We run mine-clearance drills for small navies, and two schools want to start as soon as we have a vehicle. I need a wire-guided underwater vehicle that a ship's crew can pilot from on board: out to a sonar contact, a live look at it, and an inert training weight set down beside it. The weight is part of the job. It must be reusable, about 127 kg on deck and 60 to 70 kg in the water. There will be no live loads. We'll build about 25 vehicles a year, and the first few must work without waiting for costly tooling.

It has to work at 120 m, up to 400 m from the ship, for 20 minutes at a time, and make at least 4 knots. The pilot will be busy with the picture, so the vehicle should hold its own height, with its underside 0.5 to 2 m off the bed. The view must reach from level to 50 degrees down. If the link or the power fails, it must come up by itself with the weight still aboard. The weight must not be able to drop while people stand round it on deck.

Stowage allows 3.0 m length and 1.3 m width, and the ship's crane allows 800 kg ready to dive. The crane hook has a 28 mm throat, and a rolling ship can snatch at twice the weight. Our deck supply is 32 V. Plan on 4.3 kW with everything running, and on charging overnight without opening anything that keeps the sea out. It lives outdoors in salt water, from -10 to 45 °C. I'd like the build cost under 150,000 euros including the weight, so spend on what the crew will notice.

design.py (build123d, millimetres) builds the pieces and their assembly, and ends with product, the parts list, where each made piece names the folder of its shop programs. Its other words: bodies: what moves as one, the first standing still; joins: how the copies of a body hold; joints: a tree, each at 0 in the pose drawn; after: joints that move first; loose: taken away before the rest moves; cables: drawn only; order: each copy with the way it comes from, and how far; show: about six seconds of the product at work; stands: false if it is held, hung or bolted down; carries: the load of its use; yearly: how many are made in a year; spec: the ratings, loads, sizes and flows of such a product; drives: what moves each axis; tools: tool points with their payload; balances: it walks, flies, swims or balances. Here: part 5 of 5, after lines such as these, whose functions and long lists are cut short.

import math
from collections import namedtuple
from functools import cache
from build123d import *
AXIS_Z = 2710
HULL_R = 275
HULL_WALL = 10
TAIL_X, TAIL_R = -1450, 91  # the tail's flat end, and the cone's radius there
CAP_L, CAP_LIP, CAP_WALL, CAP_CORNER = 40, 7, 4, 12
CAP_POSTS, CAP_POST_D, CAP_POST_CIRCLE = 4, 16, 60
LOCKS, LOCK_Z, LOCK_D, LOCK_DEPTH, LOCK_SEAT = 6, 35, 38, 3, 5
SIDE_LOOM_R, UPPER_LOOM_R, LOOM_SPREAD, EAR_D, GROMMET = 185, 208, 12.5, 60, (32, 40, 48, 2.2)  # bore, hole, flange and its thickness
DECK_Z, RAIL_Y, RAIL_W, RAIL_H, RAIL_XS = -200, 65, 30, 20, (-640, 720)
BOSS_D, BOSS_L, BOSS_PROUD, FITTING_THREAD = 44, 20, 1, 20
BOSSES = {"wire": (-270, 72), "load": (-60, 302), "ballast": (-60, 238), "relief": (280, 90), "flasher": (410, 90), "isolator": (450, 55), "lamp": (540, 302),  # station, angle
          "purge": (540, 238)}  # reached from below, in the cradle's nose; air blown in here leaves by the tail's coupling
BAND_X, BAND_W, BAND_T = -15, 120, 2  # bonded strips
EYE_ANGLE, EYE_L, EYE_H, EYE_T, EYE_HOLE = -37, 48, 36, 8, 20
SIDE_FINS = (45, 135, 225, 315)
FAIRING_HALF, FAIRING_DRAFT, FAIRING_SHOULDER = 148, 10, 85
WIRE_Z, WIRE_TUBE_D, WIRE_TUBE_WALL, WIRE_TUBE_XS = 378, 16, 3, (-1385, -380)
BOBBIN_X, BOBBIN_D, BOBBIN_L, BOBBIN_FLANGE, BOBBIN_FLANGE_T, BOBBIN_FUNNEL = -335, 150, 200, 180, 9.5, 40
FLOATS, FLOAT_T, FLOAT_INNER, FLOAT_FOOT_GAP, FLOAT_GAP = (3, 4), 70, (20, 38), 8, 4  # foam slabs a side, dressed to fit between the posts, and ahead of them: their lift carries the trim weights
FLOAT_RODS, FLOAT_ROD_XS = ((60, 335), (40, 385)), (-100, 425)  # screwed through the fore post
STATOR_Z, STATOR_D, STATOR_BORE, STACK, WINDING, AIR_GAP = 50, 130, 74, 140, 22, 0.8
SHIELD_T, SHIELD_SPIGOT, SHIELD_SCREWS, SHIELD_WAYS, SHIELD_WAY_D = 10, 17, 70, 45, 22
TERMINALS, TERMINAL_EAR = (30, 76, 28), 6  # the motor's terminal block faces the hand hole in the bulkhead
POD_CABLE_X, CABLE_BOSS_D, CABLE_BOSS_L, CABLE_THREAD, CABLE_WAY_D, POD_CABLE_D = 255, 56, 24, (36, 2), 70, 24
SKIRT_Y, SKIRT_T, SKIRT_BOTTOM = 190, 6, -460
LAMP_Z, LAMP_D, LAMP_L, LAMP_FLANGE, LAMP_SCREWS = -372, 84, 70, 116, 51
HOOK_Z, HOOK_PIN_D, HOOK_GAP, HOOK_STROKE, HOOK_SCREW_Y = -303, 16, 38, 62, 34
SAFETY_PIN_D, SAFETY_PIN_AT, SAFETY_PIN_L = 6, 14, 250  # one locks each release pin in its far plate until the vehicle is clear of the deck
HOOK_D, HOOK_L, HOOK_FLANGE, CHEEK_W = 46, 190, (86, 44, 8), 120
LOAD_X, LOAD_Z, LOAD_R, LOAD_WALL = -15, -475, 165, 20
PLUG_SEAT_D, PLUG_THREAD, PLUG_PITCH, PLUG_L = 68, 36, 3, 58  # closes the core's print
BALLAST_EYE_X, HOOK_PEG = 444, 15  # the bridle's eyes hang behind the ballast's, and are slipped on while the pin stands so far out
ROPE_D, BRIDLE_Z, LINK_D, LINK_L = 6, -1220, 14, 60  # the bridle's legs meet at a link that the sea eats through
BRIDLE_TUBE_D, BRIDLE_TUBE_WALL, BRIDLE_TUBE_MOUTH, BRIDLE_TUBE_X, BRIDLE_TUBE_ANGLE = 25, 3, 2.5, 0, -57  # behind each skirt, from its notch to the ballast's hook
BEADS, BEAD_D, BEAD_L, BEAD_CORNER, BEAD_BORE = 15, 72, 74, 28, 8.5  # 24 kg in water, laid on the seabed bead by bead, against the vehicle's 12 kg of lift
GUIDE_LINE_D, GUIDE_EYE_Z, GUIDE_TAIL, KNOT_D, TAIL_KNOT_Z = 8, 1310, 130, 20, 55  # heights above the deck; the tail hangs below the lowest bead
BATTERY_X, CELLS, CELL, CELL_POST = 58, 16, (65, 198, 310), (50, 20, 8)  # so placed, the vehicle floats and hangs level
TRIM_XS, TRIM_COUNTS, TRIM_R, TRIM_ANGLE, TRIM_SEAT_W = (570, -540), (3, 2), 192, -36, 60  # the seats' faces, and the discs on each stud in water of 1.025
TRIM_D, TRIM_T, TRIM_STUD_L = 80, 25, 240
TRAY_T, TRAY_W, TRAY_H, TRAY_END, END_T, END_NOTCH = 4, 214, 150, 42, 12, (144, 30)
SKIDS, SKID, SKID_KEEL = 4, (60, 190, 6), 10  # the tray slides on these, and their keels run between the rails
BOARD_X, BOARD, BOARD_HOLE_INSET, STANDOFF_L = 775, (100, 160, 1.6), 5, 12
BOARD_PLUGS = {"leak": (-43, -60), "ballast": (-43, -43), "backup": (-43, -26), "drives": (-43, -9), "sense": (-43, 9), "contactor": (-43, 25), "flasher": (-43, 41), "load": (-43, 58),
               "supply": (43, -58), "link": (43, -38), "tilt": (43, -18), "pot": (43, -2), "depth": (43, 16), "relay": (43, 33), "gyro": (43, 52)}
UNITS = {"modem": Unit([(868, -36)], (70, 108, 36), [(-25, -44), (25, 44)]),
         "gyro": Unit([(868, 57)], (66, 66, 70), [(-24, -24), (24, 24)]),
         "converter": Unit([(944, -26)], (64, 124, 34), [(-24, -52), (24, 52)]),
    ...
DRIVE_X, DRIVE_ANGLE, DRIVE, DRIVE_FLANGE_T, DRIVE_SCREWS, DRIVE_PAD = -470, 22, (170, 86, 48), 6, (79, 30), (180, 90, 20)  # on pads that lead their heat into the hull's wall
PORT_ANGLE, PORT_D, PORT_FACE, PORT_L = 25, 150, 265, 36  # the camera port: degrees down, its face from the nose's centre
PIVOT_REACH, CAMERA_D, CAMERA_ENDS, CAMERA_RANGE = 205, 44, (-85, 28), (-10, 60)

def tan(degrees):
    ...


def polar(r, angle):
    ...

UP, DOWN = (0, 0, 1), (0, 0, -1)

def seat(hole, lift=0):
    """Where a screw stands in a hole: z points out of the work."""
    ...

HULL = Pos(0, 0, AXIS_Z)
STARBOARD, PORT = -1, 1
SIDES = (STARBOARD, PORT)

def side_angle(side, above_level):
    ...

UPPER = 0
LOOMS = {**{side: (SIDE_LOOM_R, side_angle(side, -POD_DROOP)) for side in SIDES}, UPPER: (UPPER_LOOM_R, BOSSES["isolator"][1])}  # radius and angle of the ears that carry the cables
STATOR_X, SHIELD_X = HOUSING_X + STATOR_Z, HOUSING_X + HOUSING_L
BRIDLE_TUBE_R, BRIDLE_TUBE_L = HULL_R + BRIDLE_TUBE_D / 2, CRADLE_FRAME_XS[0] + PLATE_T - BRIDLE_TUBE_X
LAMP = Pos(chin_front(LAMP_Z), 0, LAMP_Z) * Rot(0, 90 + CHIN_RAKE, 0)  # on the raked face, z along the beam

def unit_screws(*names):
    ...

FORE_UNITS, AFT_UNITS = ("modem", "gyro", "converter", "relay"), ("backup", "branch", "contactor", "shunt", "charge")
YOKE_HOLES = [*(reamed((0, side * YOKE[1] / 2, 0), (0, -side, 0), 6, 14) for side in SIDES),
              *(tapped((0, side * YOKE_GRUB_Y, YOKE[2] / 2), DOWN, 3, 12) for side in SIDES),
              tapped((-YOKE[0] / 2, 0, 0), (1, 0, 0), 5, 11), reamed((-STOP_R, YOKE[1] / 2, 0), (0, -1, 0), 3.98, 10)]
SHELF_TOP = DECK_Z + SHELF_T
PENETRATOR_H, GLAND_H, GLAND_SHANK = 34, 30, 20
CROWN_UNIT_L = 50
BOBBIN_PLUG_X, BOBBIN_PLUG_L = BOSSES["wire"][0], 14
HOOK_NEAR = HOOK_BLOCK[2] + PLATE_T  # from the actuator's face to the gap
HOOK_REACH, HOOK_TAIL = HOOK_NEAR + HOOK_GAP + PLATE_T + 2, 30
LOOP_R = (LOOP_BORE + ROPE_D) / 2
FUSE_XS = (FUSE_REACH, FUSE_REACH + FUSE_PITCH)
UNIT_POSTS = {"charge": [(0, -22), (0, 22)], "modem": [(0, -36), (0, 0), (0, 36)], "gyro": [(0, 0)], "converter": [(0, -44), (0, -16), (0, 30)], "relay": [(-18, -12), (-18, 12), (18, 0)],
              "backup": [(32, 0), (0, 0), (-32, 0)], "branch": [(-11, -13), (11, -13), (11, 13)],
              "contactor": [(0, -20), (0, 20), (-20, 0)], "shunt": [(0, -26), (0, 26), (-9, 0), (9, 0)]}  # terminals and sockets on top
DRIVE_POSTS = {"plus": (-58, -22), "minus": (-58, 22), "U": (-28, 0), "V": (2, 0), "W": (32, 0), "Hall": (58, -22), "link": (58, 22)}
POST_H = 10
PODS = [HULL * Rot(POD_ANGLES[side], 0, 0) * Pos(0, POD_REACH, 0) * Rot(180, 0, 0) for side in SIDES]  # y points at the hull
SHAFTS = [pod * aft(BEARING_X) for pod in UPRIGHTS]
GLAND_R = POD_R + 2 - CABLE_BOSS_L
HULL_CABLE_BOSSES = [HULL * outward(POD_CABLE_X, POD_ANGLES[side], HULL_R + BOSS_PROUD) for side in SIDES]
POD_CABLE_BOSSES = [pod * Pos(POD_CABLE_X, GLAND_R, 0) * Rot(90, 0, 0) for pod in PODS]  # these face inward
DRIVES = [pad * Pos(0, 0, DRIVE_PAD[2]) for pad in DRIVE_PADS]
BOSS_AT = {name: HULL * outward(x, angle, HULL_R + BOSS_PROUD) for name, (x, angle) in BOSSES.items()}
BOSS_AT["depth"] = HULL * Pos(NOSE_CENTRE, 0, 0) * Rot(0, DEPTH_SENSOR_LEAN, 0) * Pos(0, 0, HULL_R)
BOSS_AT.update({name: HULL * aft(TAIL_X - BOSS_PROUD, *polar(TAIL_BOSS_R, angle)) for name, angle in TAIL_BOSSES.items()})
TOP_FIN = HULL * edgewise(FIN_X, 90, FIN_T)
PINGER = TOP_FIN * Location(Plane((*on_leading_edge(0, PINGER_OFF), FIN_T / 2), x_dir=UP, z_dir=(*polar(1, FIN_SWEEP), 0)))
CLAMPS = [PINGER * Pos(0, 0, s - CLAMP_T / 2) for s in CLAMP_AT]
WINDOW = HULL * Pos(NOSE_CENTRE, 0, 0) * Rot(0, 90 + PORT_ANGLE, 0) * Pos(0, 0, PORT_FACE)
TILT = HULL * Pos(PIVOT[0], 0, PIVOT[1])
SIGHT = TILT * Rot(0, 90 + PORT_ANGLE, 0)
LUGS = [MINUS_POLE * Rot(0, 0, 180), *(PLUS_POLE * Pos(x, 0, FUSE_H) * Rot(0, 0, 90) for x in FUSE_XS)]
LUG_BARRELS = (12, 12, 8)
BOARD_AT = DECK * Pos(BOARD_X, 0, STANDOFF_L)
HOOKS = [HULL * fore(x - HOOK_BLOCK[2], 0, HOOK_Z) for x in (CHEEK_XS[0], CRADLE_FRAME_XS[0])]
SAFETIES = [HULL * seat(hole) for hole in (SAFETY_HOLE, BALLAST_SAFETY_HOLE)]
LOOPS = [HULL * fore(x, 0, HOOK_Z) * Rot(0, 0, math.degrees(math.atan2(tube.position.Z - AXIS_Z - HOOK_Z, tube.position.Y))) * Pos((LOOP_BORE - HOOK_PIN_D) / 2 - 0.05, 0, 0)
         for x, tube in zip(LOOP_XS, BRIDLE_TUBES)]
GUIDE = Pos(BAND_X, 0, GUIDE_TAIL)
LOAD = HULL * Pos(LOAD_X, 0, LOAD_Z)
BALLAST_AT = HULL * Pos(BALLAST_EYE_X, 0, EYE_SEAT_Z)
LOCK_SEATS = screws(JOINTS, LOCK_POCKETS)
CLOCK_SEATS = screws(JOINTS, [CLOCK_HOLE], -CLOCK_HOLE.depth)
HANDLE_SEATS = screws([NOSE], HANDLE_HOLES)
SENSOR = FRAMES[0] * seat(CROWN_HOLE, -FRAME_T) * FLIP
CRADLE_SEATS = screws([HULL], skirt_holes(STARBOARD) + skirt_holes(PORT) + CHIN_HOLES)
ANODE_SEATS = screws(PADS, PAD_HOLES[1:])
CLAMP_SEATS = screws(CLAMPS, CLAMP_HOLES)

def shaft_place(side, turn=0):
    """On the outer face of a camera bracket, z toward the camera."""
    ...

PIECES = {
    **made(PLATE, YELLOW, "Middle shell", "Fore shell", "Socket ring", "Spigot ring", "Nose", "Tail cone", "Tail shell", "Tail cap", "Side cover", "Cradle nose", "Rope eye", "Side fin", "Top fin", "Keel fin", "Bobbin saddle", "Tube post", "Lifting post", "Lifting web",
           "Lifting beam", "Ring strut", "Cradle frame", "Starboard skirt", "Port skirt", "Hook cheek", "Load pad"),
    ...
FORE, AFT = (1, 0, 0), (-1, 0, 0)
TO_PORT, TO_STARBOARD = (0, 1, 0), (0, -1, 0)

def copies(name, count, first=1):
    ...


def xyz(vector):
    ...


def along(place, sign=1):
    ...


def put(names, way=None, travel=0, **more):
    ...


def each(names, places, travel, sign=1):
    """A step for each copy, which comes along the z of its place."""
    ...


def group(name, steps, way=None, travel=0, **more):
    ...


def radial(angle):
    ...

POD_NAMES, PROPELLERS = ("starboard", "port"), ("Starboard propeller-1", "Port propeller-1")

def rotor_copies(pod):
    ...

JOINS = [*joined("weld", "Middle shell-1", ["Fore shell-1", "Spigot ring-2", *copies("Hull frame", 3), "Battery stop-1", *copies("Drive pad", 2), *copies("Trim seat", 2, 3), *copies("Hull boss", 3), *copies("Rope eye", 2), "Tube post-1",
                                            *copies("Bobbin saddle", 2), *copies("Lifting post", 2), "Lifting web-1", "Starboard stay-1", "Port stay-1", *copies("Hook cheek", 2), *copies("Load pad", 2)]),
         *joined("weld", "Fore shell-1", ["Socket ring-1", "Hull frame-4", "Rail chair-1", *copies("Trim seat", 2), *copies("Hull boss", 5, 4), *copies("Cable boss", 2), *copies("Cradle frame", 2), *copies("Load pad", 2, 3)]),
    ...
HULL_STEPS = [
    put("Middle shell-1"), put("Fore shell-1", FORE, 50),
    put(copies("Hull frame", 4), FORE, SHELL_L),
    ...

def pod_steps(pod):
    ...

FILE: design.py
BATTERY_STEPS = [
    put("Battery tray-1"), put(copies("Battery end", 2), UP, TRAY_H + 10), put(copies("Tray skid", SKIDS), DOWN, 20), put([*copies("End tape", 4), *copies("Side tape", 2)], UP, CELL[2] + 30),
    *(put(copies("Battery cell", CELLS)[k::2], UP, CELL[2] + 30) for k in (0, 1)),
    put([*copies("Cell link", CELLS - 1), "Main fuse-1", "Battery lug-1"], UP, 30), put(["Battery lug-2", "Charging lug-1"], UP, 30),
    put(copies("Terminal screw, thread lock", 2 * CELLS + len(FUSE_XS)), UP, 30), put("Battery cover-1", UP, 50),
    *(step for n in (1, 2) for step in group(f"hold down {n}", [put(f"Hold down-{n}"), put([f"Top tape-{n}", f"Side tape-{n + 2}"], DOWN, 110)], UP, 120)), put(copies("Hold down screw", 4), UP, 40)]
CAMERA_STEPS = [
    put("Camera yoke-1"), put("Camera-1", along(SIGHT), 120), put("Camera set screw, thread lock-1", along(SIGHT * seat(YOKE_HOLES[4])), 30), put("Stop pin-1", TO_PORT, 20),
    *group("tilt motor", [put("Motor bracket-1"), put(["Tilt gearmotor-1", "Tilt gearmotor shaft-1"], TO_STARBOARD, 40), put(copies("Tilt screw", 4), TO_PORT, 30)], TO_STARBOARD, 30),
    *group("tilt sensor", [put("Sensor bracket-1"), put(["Tilt potentiometer-1", "Tilt potentiometer shaft-1"], TO_PORT, 40), put(copies("Tilt screw", 2, 5), TO_STARBOARD, 30)], TO_PORT, 30),
    put(copies("Yoke set screw, thread lock", 2), along(SIGHT), 40)]
FORE_SCREWS, AFT_SCREWS = len(unit_screws(*FORE_UNITS)), len(unit_screws(*AFT_UNITS))
FORE_STEPS = [
    put("Fore shelf-1"), put(copies("Board standoff", 5), DOWN, 30),
    put("Controller board-1", UP, 40), put(copies("Board screw", 5), UP, 40),
    put(["Telemetry modem-1", "Heading gyro-1", "DC converter-1", "Lamp relay-1"], UP, 60), put(copies("Unit screw, thread lock", FORE_SCREWS), DOWN, 20),
    *group("camera head", CAMERA_STEPS, UP, 100), put(copies("Bracket screw", 4), UP, 25), put(copies("Bracket nut", 4), DOWN, 20)]
AFT_STEPS = [
    put("Aft shelf-1"), put(["Backup battery-1", "Branch fuse box-1", "Main contactor-1", "Current shunt-1", "Charging box-1"], UP, 60), put(copies("Unit screw, thread lock", AFT_SCREWS, FORE_SCREWS + 1), DOWN, 20)]
NOSE_STEPS = [
    put("Nose-1"), put("Spigot ring-1", AFT, 50), put("Hull boss-9", along(BOSS_AT["depth"]), 40), put("Port seat-1", along(WINDOW), 60), *each(copies("Handle boss", 2), HANDLE_SEATS, 50),
    put("Depth sensor-1", along(BOSS_AT["depth"]), 60), put("Joint dowel-1", along(CLOCK_SEATS[0]), 30),
    *(put(names, along(WINDOW), 50) for names in ("Window O-ring-1", "Camera window-1", "Window retainer-1", copies("Retainer screw", 6))),
    put("Hull O-ring-1", AFT, 40), put("Hull O-ring-2", AFT, 40)]
TAIL_STEPS = [
    put("Tail cone-1"), put("Tail shell-1", FORE, 30), put("Socket ring-2", FORE, 30),
    *(put(fin, radial(a), 150) for fin, a in zip([*copies("Side fin", 4), "Top fin-1", "Keel fin-1"], (*SIDE_FINS, 90, 270))),
    put([*copies("Cap post", CAP_POSTS), *copies("Hull boss", 2, 10)], AFT, 60), put(["Charging socket-1", "Hose coupling-1"], AFT, 60), put("Tail cap-1", AFT, 60), put(copies("Tail cap screw", CAP_POSTS), AFT, 30),
    put("Tow grommet-1", along(TOP_FIN), 30), put(copies("Pinger clamp", 2), CLAMPS[0].y_axis.direction, 120), put("Pinger-1", along(PINGER), 200), *each(copies("Clamp screw, thread lock", 4), CLAMP_SEATS, 40)]
WEIGHT_STEPS = [
    put("Drill weight-1"), put("Weight plug-1", FORE, PLUG_L + 10), *group("weight cover", [put("Weight cover-1"), put("Weight O-ring-1", FORE, 30)], AFT, 30),
    put(copies("Weight screw, thread lock", 10), AFT, 40), put("Eye bolt-1", UP, 40)]
FLOAT_STEPS = [
    *(put(f"Float-{k + 1}", (TO_STARBOARD, TO_PORT)[k % 2], FAIRING_HALF) for k in range(2 * FLOATS[0])), put(copies("Float rod, thread lock", 4), FORE, FLOAT_ROD_XS[1] - FLOAT_ROD_XS[0]),
    *(put(copies("Float", 2, 1 + 2 * k), FORE, 300) for k in range(FLOATS[0], sum(FLOATS))), put(copies("Float washer", 4), FORE, 30), put(copies("Float nut", 4), FORE, 30)]


def trim_steps(end):
    """The two stacks at the fore (0) or aft (1) end."""
    way, count, first = (FORE, AFT)[end], TRIM_COUNTS[end], 1 + 2 * sum(TRIM_COUNTS[:end])
    discs = copies("Trim weight", 2 * count, first)
    return [put(names, way, TRIM_STUD_L) for names in (copies("Trim stud, thread lock", 2, 1 + 2 * end), *(discs[k::count] for k in range(count)),
                                                      copies("Trim washer", 2, 1 + 2 * end), copies("Trim nut", 2, 1 + 2 * end))]


GUIDE_STEPS = [put("Guide line-1"), *(put(name, along="Guide line-1") for name in [*copies("Guide weight", BEADS), "Guide sleeve-1"])]  # then the eye is spliced
PEG = {"Release pin-2": [HOOK_PEG + HOOK_NEAR - HOOK_REACH, 0, 0]}  # the pin stands still as a peg, and takes the bridle's eyes by hand through the cradle's open bottom
INSIDE_FORE, INSIDE_AFT = ([[0, 0, -DECK_Z], [way * 500, 0, 0]] for way in (1, -1))  # up, and out through the open end of the hull
SAFETY_DRAW, DROP = SAFETY_PIN_L + 15, 250
ORDER = [
    *HULL_STEPS, *pod_steps(0), *pod_steps(1),
    *group("battery", BATTERY_STEPS, FORE, 1250),
    *(put(copies(name, 2), path=INSIDE_FORE) for name in ("Tray washer", "Tray screw, thread lock")),
    *group("aft rack", AFT_STEPS, AFT, 250), *group("fore rack", FORE_STEPS, FORE, 150), put(copies("Shelf screw, thread lock", 4), path=INSIDE_FORE), put(copies("Shelf screw, thread lock", 4, 5), path=INSIDE_AFT),
    *trim_steps(0), *trim_steps(1),
    put("Hull O-ring-3", AFT, 300), put("Hull O-ring-4", AFT, 300),
    *group("nose", NOSE_STEPS, FORE, 550), *group("tail", TAIL_STEPS, AFT, 400),
    *each(copies("Lock cup", 2 * LOCKS), LOCK_SEATS, 30), *each(copies("Lock screw", 2 * LOCKS), LOCK_SEATS, 40),
    *(put(f"Hook bush-{first + k}", path=[[way, 0, 0], [0, 0, -200]]) for first in (1, 4) for k, way in enumerate((-30, 15, -15))),
    *(put([f"Release actuator-{n}", f"Release pin-{n}"], path=[[-HOOK_REACH - 4, 0, 0], [0, 0, -200]]) for n in (1, 2)),
    put(copies("Actuator screw, thread lock", 4), AFT, 30),
    put(copies("Load buffer", 4), DOWN, 60),
    *each(copies("Anode", 4), ANODE_SEATS, 30), *each(copies("Anode screw", 4), ANODE_SEATS, 30),
    put("Starboard skirt-1", path=[[0, -30, 0], [0, 0, -300]]), put("Port skirt-1", path=[[0, 30, 0], [0, 0, -300]]),
    *group("cradle nose", [put("Cradle nose-1"), put(["Searchlight-1", "Searchlight glass-1"], along(LAMP, -1), 250), put(copies("Searchlight screw", 4), along(LAMP), 30)], DOWN, 300),
    *each(copies("Cradle washer", 12), CRADLE_SEATS, 30), *each(copies("Cradle screw", 12), CRADLE_SEATS, 30),
    *group("bail", [put("Bail-1"), put("Bail plate-1", DOWN, 80)], UP, 80), put(copies("Bail washer", 2), DOWN, 45), put(copies("Bail nut", 2), DOWN, 45),
    *group("wire guide", [put("Fairlead-1"), put("Wire tube-1", FORE, 60)], AFT, 120), put(copies("Fairlead screw", 2), along(TOP_FIN), 50), put(copies("Fairlead nut", 2), along(TOP_FIN, -1), 30),
    put("Wire bobbin-1", TO_STARBOARD, 200), *(put([f"Bobbin pin{name}-{n}" for name in ("", " handle", " button")], AFT, 30) for n in (1, 2)),
    *FLOAT_STEPS, put(["Flasher-1", "Flasher dome-1"], UP, 60), put(copies("Fairing mount", 2), UP, 30), put(copies("Fairing washer", 2), UP, 30),
    *group("fairing", [put("Fairing-1"), put("Slot pad-1", UP, 20)], UP, 420), put(copies("Fairing washer", 2, 3), UP, 30), put(copies("Fairing nut", 2), UP, 30),
    *(put(loop, path=[[HOOK_PEG + ROPE_D / 2, 0, 0], [0, 0, -200]], aside=PEG) for loop in copies("Bridle loop", 2)),
    *group("ballast", [put("Drop ballast-1"), put("Eye bolt-2", UP, 40)], DOWN, 200, aside=PEG),
    *group("drill weight", WEIGHT_STEPS, DOWN, 200, aside={"Release pin-1": [-HOOK_STROKE, 0, 0]}),
    put(copies("Safety pin", 2), TO_PORT, SAFETY_DRAW), put("Galvanic link-1", DOWN, 80), *group("guide weight", GUIDE_STEPS, FORE, 200)]


# ---------------------------------------------------------------- cables
def cable(d, finish, *corners, on="hull", last=None, bend=3.5):
    """A cable along straight runs, bent to so many diameters at each corner."""
    spots = [Vector(p) for p in corners]
    spots = [p for k, p in enumerate(spots) if k == 0 or (p - spots[k - 1]).length > 1]
    ways = [(b - a).normalized() for a, b in zip(spots, spots[1:])]
    through = [(spots[0], ways[0])]
    for spot, before, after in zip(spots[1:], ways, ways[1:]):
        turn = before.get_angle(after)
        reach = max(bend * d * tan(turn / 2), 2)
        through += [(spot - before * reach, before), (spot + after * reach, after)] if turn > 1 else []
    through.append((spots[-1], ways[-1]))
    return {"d": d, "finish": finish, "through": [[last if last and k == len(through) - 1 else on, xyz(p + HULL.position), xyz(way)] for k, (p, way) in enumerate(through)]}


def spot(place, *at):
    """A point of a placed piece, from the hull's axis."""
    return tuple((place * Pos(*at)).position - HULL.position)


def terminal(name, post):
    (x, y), (u, v) = UNITS[name].places[0], UNIT_POSTS[name][post]
    return x + u, y + v, SHELF_TOP + UNITS[name].size[2] + POST_H


def board_plug(name):
    return spot(BOARD_AT, *BOARD_PLUGS[name], BOARD[2] + PLUG_H)


def rise(point, z, y=None):
    """Up from a terminal to a height, and across to a lane beside the battery."""
    return [point, (*point[:2], z)] + ([(point[0], y, z)] if y else [])


def hop(d, finish, a, b, z, y=None):
    return cable(d, finish, *rise(a, z, y), *rise(b, z, y)[::-1])


def lane(loom, turn=None, spread=LOOM_SPREAD):
    """Height and side of a cable in a loom: in its middle, or so many degrees round it from the side that faces the hull."""
    r, angle = LOOMS[loom]
    (y, z), (u, v) = polar(r, angle), (0, 0) if turn is None else polar(spread, angle + turn)
    return z + v, y + u


def in_lane(x, *loom):
    return x, *lane(*loom)[::-1]


def on_hull(x, angle, r):
    return x, *polar(r, angle)


def to_boss(name, z, y):
    """From a lane to the inner end of a fitting in the hull."""
    x, angle = BOSSES[name]
    return [(x, y, z), on_hull(x, angle, 228), on_hull(x, angle, HULL_R + BOSS_PROUD - BOSS_L)]


def from_boss(name):
    x, angle = BOSSES[name]
    return [on_hull(x, angle, HULL_R + BOSS_PROUD + 24), on_hull(x, angle, HULL_R + 47)]

def from_drive(pod, post):
    return [spot(DRIVES[pod], *DRIVE_POSTS[post], DRIVE[2] + POST_H + z) for z in (0, 36)]


def to_drive(d, finish, post, pod, name):
    """From a terminal on the aft shelf, up and across to a drive."""
    end, near = from_drive(pod, name)
    return cable(d, finish, *rise(post, near[2]), near, end)


def drive_to_loom(pod, post, turn, spread=LOOM_SPREAD):
    end, near = from_drive(pod, post)
    return [end, near, in_lane(near[0], SIDES[pod], turn, spread)]


def pod_cables(pod):
    """Three cores and the Hall lead: in the hull, in their jacket through the pylon, from the gland to the terminal block, and on to the stator."""
    side, place, winding, block = SIDES[pod], PODS[pod], STATOR_X + STACK + WINDING, SHIELD_X + SHIELD_T
    cables = [cable(POD_CABLE_D, BLACK, spot(HULL_CABLE_BOSSES[pod], 0, 0, PENETRATOR_H), spot(POD_CABLE_BOSSES[pod], 0, 0, GLAND_H))]
    for post, d, finish, turn, spread, abreast in (("U", 9, BLACK, 60, 5.4, -9), ("V", 9, BLACK, 180, 5.4, 0), ("W", 9, BLACK, 300, 5.4, 9), ("Hall", 4, GREY, 0, LOOM_SPREAD, 17)):
        u, v = polar(min(spread, 9), turn)
        penetrator = [spot(HULL_CABLE_BOSSES[pod], u, v, -CABLE_BOSS_L - z) for z in (0, 20)]
        cables += [cable(d, finish, *drive_to_loom(pod, post, turn, spread), in_lane(POD_CABLE_X + u, side, turn, spread), *penetrator[::-1]),
                   cable(d, finish, *(spot(place, *p) for p in ((POD_CABLE_X + u, GLAND_R - GLAND_H, v), (POD_CABLE_X + u, 0, abreast), (block + TERMINALS[2], 0, abreast))))]
        y, z, lead = (-SHIELD_WAYS, abreast * 0.7, 6) if d > 4 else (SHIELD_WAYS, 0, d)
        cables.append(cable(lead, finish, *(spot(place, *p) for p in ((block + 16, math.copysign(TERMINALS[0] / 2, y), z), (block + 16, y, z), (winding, y, z)))))
    return cables


def bridle_leg(side, loop):
    """From its loop on the ballast's pin aft through the tube, out by the skirt's notch, through the rope eye, and down past the load."""
    rim, hole, lying = HULL_R + EYE_H + ROPE_D / 2 + 1, HULL_R + (EYE_H + EYE_HOLE - ROPE_D) / 2 - 1, HULL_R + 2 * ROPE_D
    way = [*((x, BRIDLE_TUBE_ANGLE, BRIDLE_TUBE_R) for x in (loop.position.X, BAND_X)), (BAND_X, -51, lying), *((BAND_X, EYE_ANGLE + turn, r) for turn, r in ((-2.2, hole), (2.2, hole), (2.2, rim), (-2.2, rim)))]
    return cable(ROPE_D, WHITE, spot(loop, LOOP_R + ROPE_D / 2, 0, 0), *(on_hull(at, side_angle(side, angle), r) for at, angle, r in way),
                 (BAND_X, side * (SKIRT_Y + ROPE_D / 2 + 1), SKIRT_BOTTOM), (BAND_X, 0, BRIDLE_Z), on="guide rope", bend=1)


RED, BLACK, GREY, WHITE = "red rubber", "black rubber", "grey rubber", "#e6e2d4 plastic"
PLUG_H = 7
MINUS, PLUS, TAP = (spot(lug, 38, 0, barrel / 2) for lug, barrel in zip(LUGS, LUG_BARRELS))
ISOLATOR_X = BOSSES["isolator"][0]
CHARGE = [[(x, y, z), (-960, y, z), (-960, 30, z), (-1220, 30, z), (-1220, 85, z)] for x, y, z in (spot(BOSS_AT["charge"], 0, v, -24) for v in (-5, 0, 5))]  # slack to draw the tail off
CAMERA_BACK = [spot(SIGHT, 0, 0, CAMERA_ENDS[0] - z) for z in (8, 50)]
TILT_MOTOR, TILT_SENSOR = spot(shaft_place(STARBOARD), -62.5, 0, -12.5), spot(shaft_place(PORT), 0, 0, -18)
HOOK_GLANDS = [spot(hook, 0, 0, -HOOK_L) for hook in HOOKS]

# Supply rails
#   32 V, 145 Ah battery, 200 A fuse on its plus pole, isolator: 130 A at full speed, 35 mm2.
#     Through the main contactor to the two motor drives (80 A, 180 A peak each), and by three 25 mm2 cores, the pod penetrators and the terminal blocks to the stators.
#     Through the branch fuses: 2 A to the backup pack's charger and the shunt monitor's voltage input, and 15 A forward to the DC converter (2 A) and, by the lamp relay
#     and the lamp penetrator, to the searchlight (8 A). All return through the shunt.
#   Charging, 30 A: from the socket under the tail cap through a 40 A fuse and a blocking diode, then by 10 mm2 to a 40 A fuse of its own on the plus pole, so the lead
#     is guarded at both ends, the vehicle is charged switched off, and the socket is dead at sea.
#     Air is blown through by hoses on both couplings; the hydrogen sensor opens the charger's pilot loop.
#     With the hoses off, the catalysts take up what the cells still give off, and the relief valve limits the pressure.
#   12 V, 5 A from the converter, backed by the 10.8 V pack through the isolator's auxiliary pole: controller board, and through it modem, camera, gyro and these outputs:
#     three H-bridges (tilt gearmotor 0.6 A, load and ballast release 2 A each), three low-side switches (contactor coil, lamp relay, flasher).
#   5 V, 0.3 A from a step-down module on the board: controller and RS-485 to modem, gyro and drives; behind a fuse of their own, depth sensor, tilt and release potentiometers, shunt monitor.
#   The Hall sensors reach the drives through the pod penetrators.
# Stop: the button is on the ship's console. It, or a parted wire, opens the modem's link relay, which feeds the contactor's coil and the switch in the supply
#   of the tilt's and the load's H-bridges: propellers, camera and load hook are dead. The ballast's bridge stays on the backed 12 V: two minutes after the relay opens,
#   and at once on a leak or a flat battery, the controller drops ballast and guide rope, if it lies deeper than 2 m. The vehicle comes up with its load aboard.
#   If the controller is dead too, the galvanic link lets go of the guide weight.
# Laying the load: both pins run together, the ballast's four seconds ahead, so that the bridle has opened when the load falls.
CABLES = [
    cable(11, RED, PLUS, (PLUS[0], lane(UPPER)[1] - 60, PLUS[2]), in_lane(PLUS[0], UPPER), in_lane(ISOLATOR_X + 20, UPPER)),
    cable(11, RED, *rise(terminal("contactor", 1), 40), in_lane(terminal("contactor", 1)[0], UPPER), in_lane(ISOLATOR_X - 20, UPPER)),
    cable(11, BLACK, MINUS, (terminal("shunt", 0)[0], *MINUS[1:]), (*terminal("shunt", 0)[:2], 0), terminal("shunt", 0)),
    *(to_drive(9, finish, post, pod, name) for finish, post, name in ((RED, terminal("contactor", 0), "plus"), (BLACK, terminal("shunt", 1), "minus")) for pod in (0, 1)),
    *pod_cables(0), *pod_cables(1),
    hop(6, RED, terminal("contactor", 1), terminal("branch", 0), -85),
    cable(5, RED, *CHARGE[0], *rise(terminal("charge", 1), CHARGE[0][-1][2], CHARGE[0][-1][1])[::-1]),
    cable(6, RED, *rise(terminal("charge", 0), *lane(UPPER, 200)), in_lane(395, UPPER, 200), (440, 65, 185), (TAP[0], 65, 185), (TAP[0], 25, TAP[2]), TAP),
    cable(5, BLACK, *CHARGE[2], *rise(terminal("shunt", 1), CHARGE[2][-1][2], CHARGE[2][-1][1])[::-1]),
    cable(3, GREY, *CHARGE[1], (-800, *CHARGE[1][-1][1:]), (-800, 0, 200), (-500, 0, 200), *(spot(SENSOR, 0, 0, CROWN_UNIT_L + z) for z in (40, 0))),
    hop(3, RED, terminal("branch", 1), terminal("backup", 1), -105),
    hop(3, RED, terminal("branch", 1), terminal("shunt", 3), -95),  # the battery monitor's voltage lead
    hop(3, BLACK, terminal("shunt", 1), terminal("backup", 2), -110),
    hop(4, RED, terminal("branch", 2), terminal("converter", 0), *lane(PORT, 120)),
    hop(4, BLACK, terminal("shunt", 1), terminal("converter", 1), *lane(STARBOARD, -60)),
    hop(3, RED, terminal("converter", 0), terminal("relay", 0), -100),
    cable(3, RED, *rise(terminal("relay", 1), -30, 135), *to_boss("lamp", -30, 135)),
    cable(3, BLACK, *rise(terminal("converter", 1), -20, 145), *to_boss("lamp", -20, 145)),
    cable(6, BLACK, *from_boss("lamp"), (536, 140, -305), spot(HULL * LAMP, 0, 0, -LAMP_L - 30), spot(HULL * LAMP, 0, 0, -LAMP_L)),
    hop(4, GREY, terminal("converter", 2), board_plug("supply"), -128),
    hop(4, GREY, terminal("modem", 0), board_plug("link"), -120),
    hop(4, GREY, terminal("gyro", 0), board_plug("gyro"), -95),
    hop(3, GREY, terminal("relay", 2), board_plug("relay"), -85),
    *(cable(4, GREY, *rise(post, *lane(UPPER, 90)), in_lane(ISOLATOR_X + way * 4, UPPER, 90)) for post, way in ((terminal("backup", 0), -1), (board_plug("backup"), 1))),
    hop(3, GREY, terminal("contactor", 2), board_plug("contactor"), *lane(PORT, 70)),
    hop(4, GREY, terminal("shunt", 2), board_plug("sense"), *lane(STARBOARD, -100)),
    cable(4, GREY, *drive_to_loom(0, "link", -140), *rise(board_plug("drives"), *lane(STARBOARD, -140))[::-1]),
    cable(4, GREY, *from_drive(0, "link"), *((DRIVE_X, side * 135, 185) for side in SIDES), *from_drive(1, "link")[::-1]),
    cable(3, GREY, *rise(board_plug("leak"), *lane(STARBOARD, 150)), in_lane(-450, STARBOARD, 150), (-450, -125, -218), (-450, -70, -240), (-450, 0, -240), (-450, 0, HULL_WALL - HULL_R + 8)),
    cable(4, GREY, *rise(board_plug("flasher"), 200), (BOSSES["flasher"][0], 0, 200), on_hull(*BOSSES["flasher"], HULL_R + BOSS_PROUD - BOSS_L)),
    cable(5, GREY, *rise(board_plug("load"), *lane(PORT, -90)), *to_boss("load", *lane(PORT, -90))),
    cable(5, GREY, *rise(board_plug("ballast"), *lane(STARBOARD, 90)), *to_boss("ballast", *lane(STARBOARD, 90))),
    cable(6, BLACK, *from_boss("load"), (-110, 140, -295), (HOOK_GLANDS[0][0] - 45, 140, -295), (HOOK_GLANDS[0][0] - 45, 0, HOOK_Z), HOOK_GLANDS[0]),
    cable(6, BLACK, *from_boss("ballast"), (-10, -140, -295), (130, -140, -295), (130, 0, HOOK_Z), HOOK_GLANDS[1]),
    cable(3, GREY, *rise(board_plug("depth"), 60), (1080, 40, 60), (1080, 40, 110), (790, 40, 110), (790, 40, 150),  # slack to draw the nose off
          spot(BOSS_AT["depth"], 0, 0, -100), spot(BOSS_AT["depth"], 0, 0, -40)),
    cable(3, GREY, *rise(board_plug("tilt"), TILT_MOTOR[2]), (TILT_MOTOR[0] - 45, *TILT_MOTOR[1:]), TILT_MOTOR),
    cable(3, GREY, *rise(board_plug("pot"), -65, 85), (TILT_SENSOR[0] - 50, 85, -65), (TILT_SENSOR[0], 85, TILT_SENSOR[2]), TILT_SENSOR),
    cable(4, BLACK, *rise(terminal("modem", 2), 30), (CAMERA_BACK[1][0] - 30, 0, 30), *CAMERA_BACK[::-1], last="camera"),
    cable(4, BLACK, *rise(terminal("modem", 1), *lane(UPPER, 135)), *to_boss("wire", *lane(UPPER, 135))),
    cable(4, BLACK, *from_boss("wire"), (BOBBIN_PLUG_X, 105, WIRE_Z), (BOBBIN_PLUG_X, BOBBIN_D / 2 + BOBBIN_PLUG_L, WIRE_Z)),
    cable(1.6, BLACK, (BOBBIN_X + BOBBIN_L - 15, 0, WIRE_Z), (TAIL_X - CAP_L, 0, WIRE_Z)),  # the signal wire, paid out astern
    *(bridle_leg(side, loop) for side, loop in zip(SIDES, LOOPS)),  # nothing is tied to the hull: off the pin, the legs run out through the tubes and the eyes
    cable(ROPE_D, WHITE, (BAND_X, 0, BRIDLE_Z - LINK_L), (BAND_X, 0, GUIDE_EYE_Z + 1.5 * GUIDE_LINE_D - AXIS_Z), on="guide rope")]
RELEASED = {"safety": SAFETY_DRAW, "load release": HOOK_STROKE}


def drop(name, body, place, holds_by, after):  # it falls free and has no guide
    return {"name": f"{name} drop", "type": "slide", "on": "hull", "moves": body, "at": xyz(place.position), "axis": DOWN, "range": [0, DROP], "comes_out": True, "after": after, "holds_by": holds_by}


product = {
    "name": "PAP 104 underwater vehicle (wire-guided submersible)",
    "yearly": 25,
    "pieces": PIECES,
    "bodies": {"hull": ["Middle shell-1"],
               "starboard rotor": rotor_copies(0),
               "port rotor": rotor_copies(1),
               "camera": ["Camera yoke-1", "Camera-1", "Tilt gearmotor shaft-1", "Tilt potentiometer shaft-1", *copies("Yoke set screw, thread lock", 2), "Camera set screw, thread lock-1", "Stop pin-1"],
               "load pin": ["Release pin-1"],
               "ballast pin": ["Release pin-2"],
               "safety pin": ["Safety pin-1"],
               "ballast safety pin": ["Safety pin-2"],
               "drill weight": ["Drill weight-1", "Weight plug-1", "Weight O-ring-1", "Weight cover-1", *copies("Weight screw, thread lock", 10), "Eye bolt-1"],
               "ballast": ["Drop ballast-1", "Eye bolt-2"],
               "guide rope": [*copies("Guide weight", BEADS), "Guide line-1", "Guide sleeve-1", "Galvanic link-1", *copies("Bridle loop", 2)]},
    "joins": JOINS,
    "joints": [*({"name": f"{name} propeller", "type": "hinge", "on": "hull", "moves": f"{name} rotor", "at": xyz(shaft.position), "axis": FORE} for name, shaft in zip(POD_NAMES, SHAFTS)),
               {"name": "camera tilt", "type": "hinge", "on": "hull", "moves": "camera", "at": xyz(TILT.position), "axis": TO_PORT, "range": [angle - PORT_ANGLE for angle in CAMERA_RANGE]},
               *({"name": name, "type": "slide", "on": "hull", "moves": f"{name} pin", "at": xyz(place.position), "axis": TO_PORT, "range": [0, SAFETY_DRAW], "loose": True}
                 for name, place in zip(("safety", "ballast safety"), SAFETIES)),
               *({"name": f"{name} release", "type": "slide", "on": "hull", "moves": f"{name} pin", "at": xyz(hook.position), "axis": AFT, "range": [0, HOOK_STROKE], **first}
                 for name, hook, first in zip(("load", "ballast"), HOOKS, ({"after": {"safety": SAFETY_DRAW}}, {"after": {"ballast safety": SAFETY_DRAW}}))),
               drop("load", "drill weight", LOAD, ["Release pin-1", "Eye bolt-1"], RELEASED),
               drop("rope", "guide rope", GUIDE, ["Release pin-2", "Bridle loop-1"], {"ballast safety": SAFETY_DRAW, "ballast release": HOOK_STROKE, "ballast drop": DROP}),
               drop("ballast", "ballast", BALLAST_AT, ["Release pin-2", "Eye bolt-2"], {"ballast safety": SAFETY_DRAW, "ballast release": HOOK_STROKE})],
    "drives": [*({"joint": f"{name} propeller", "by": [f"Propulsion stator-{n}", f"Propulsion rotor-{n}"], "rated": 12, "peak": 30, "speed": 9000} for n, name in enumerate(POD_NAMES, 1)),
               {"joint": "camera tilt", "by": ["Tilt gearmotor-1", "Tilt gearmotor shaft-1"], "rated": 1.5, "peak": 2, "speed": 18},
               *({"joint": f"{name} release", "by": [f"Release actuator-{n}", f"Release pin-{n}"], "rated": 1500, "peak": 1500, "speed": 5} for n, name in enumerate(("load", "ballast"), 1))],
    "tools": [{"on": "Release pin-1", "at": xyz(HULL.position + (LOAD_X, 0, HOOK_Z)), "payload_kg": 127}],
    "balances": True,  # it swims
    "stands": False,  # out of the water it hangs on its bail
    "carries": [{"on": ["Release pin-1"], "newtons": 1250}],
    "cables": CABLES,
    "order": ORDER,
    "show": [{"move": {"safety": SAFETY_DRAW, "ballast safety": SAFETY_DRAW}, "seconds": 0.6},
             {"move": {"starboard propeller": 1080, "port propeller": -1080, "camera tilt": CAMERA_RANGE[0] - PORT_ANGLE}, "seconds": 1.3, "steady": True},
             {"move": {"starboard propeller": 1800, "port propeller": -720, "camera tilt": CAMERA_RANGE[1] - PORT_ANGLE}, "seconds": 1.1, "steady": True},
             {"move": {"ballast release": HOOK_STROKE, "load release": HOOK_STROKE / 2}, "seconds": 0.6},
             {"move": {"ballast drop": DROP, "rope drop": DROP, "load release": HOOK_STROKE}, "seconds": 0.7},
             {"move": {"load drop": DROP}, "seconds": 0.7},
             {"move": {"starboard propeller": 720, "port propeller": 360}, "seconds": 1}],
    "spec": {"size": [2720, 1150, None], "grams": 700000,  # ready to dive; oil and cables, 25 kg together, are not among the pieces
             "depth_m": 120, "volts": 32, "watts": 4300, "run_hours": 0.33, "ip": 68, "use": "sea water, outdoor", "celsius": [-10, 45],
             "loads": [{"on": "Bail-1", "newtons": 14200, "way": UP}, *({"joint": f"{name} propeller", "newton_metres": 30} for name in POD_NAMES)]},  # the bail bears a snatch of 2 g
}
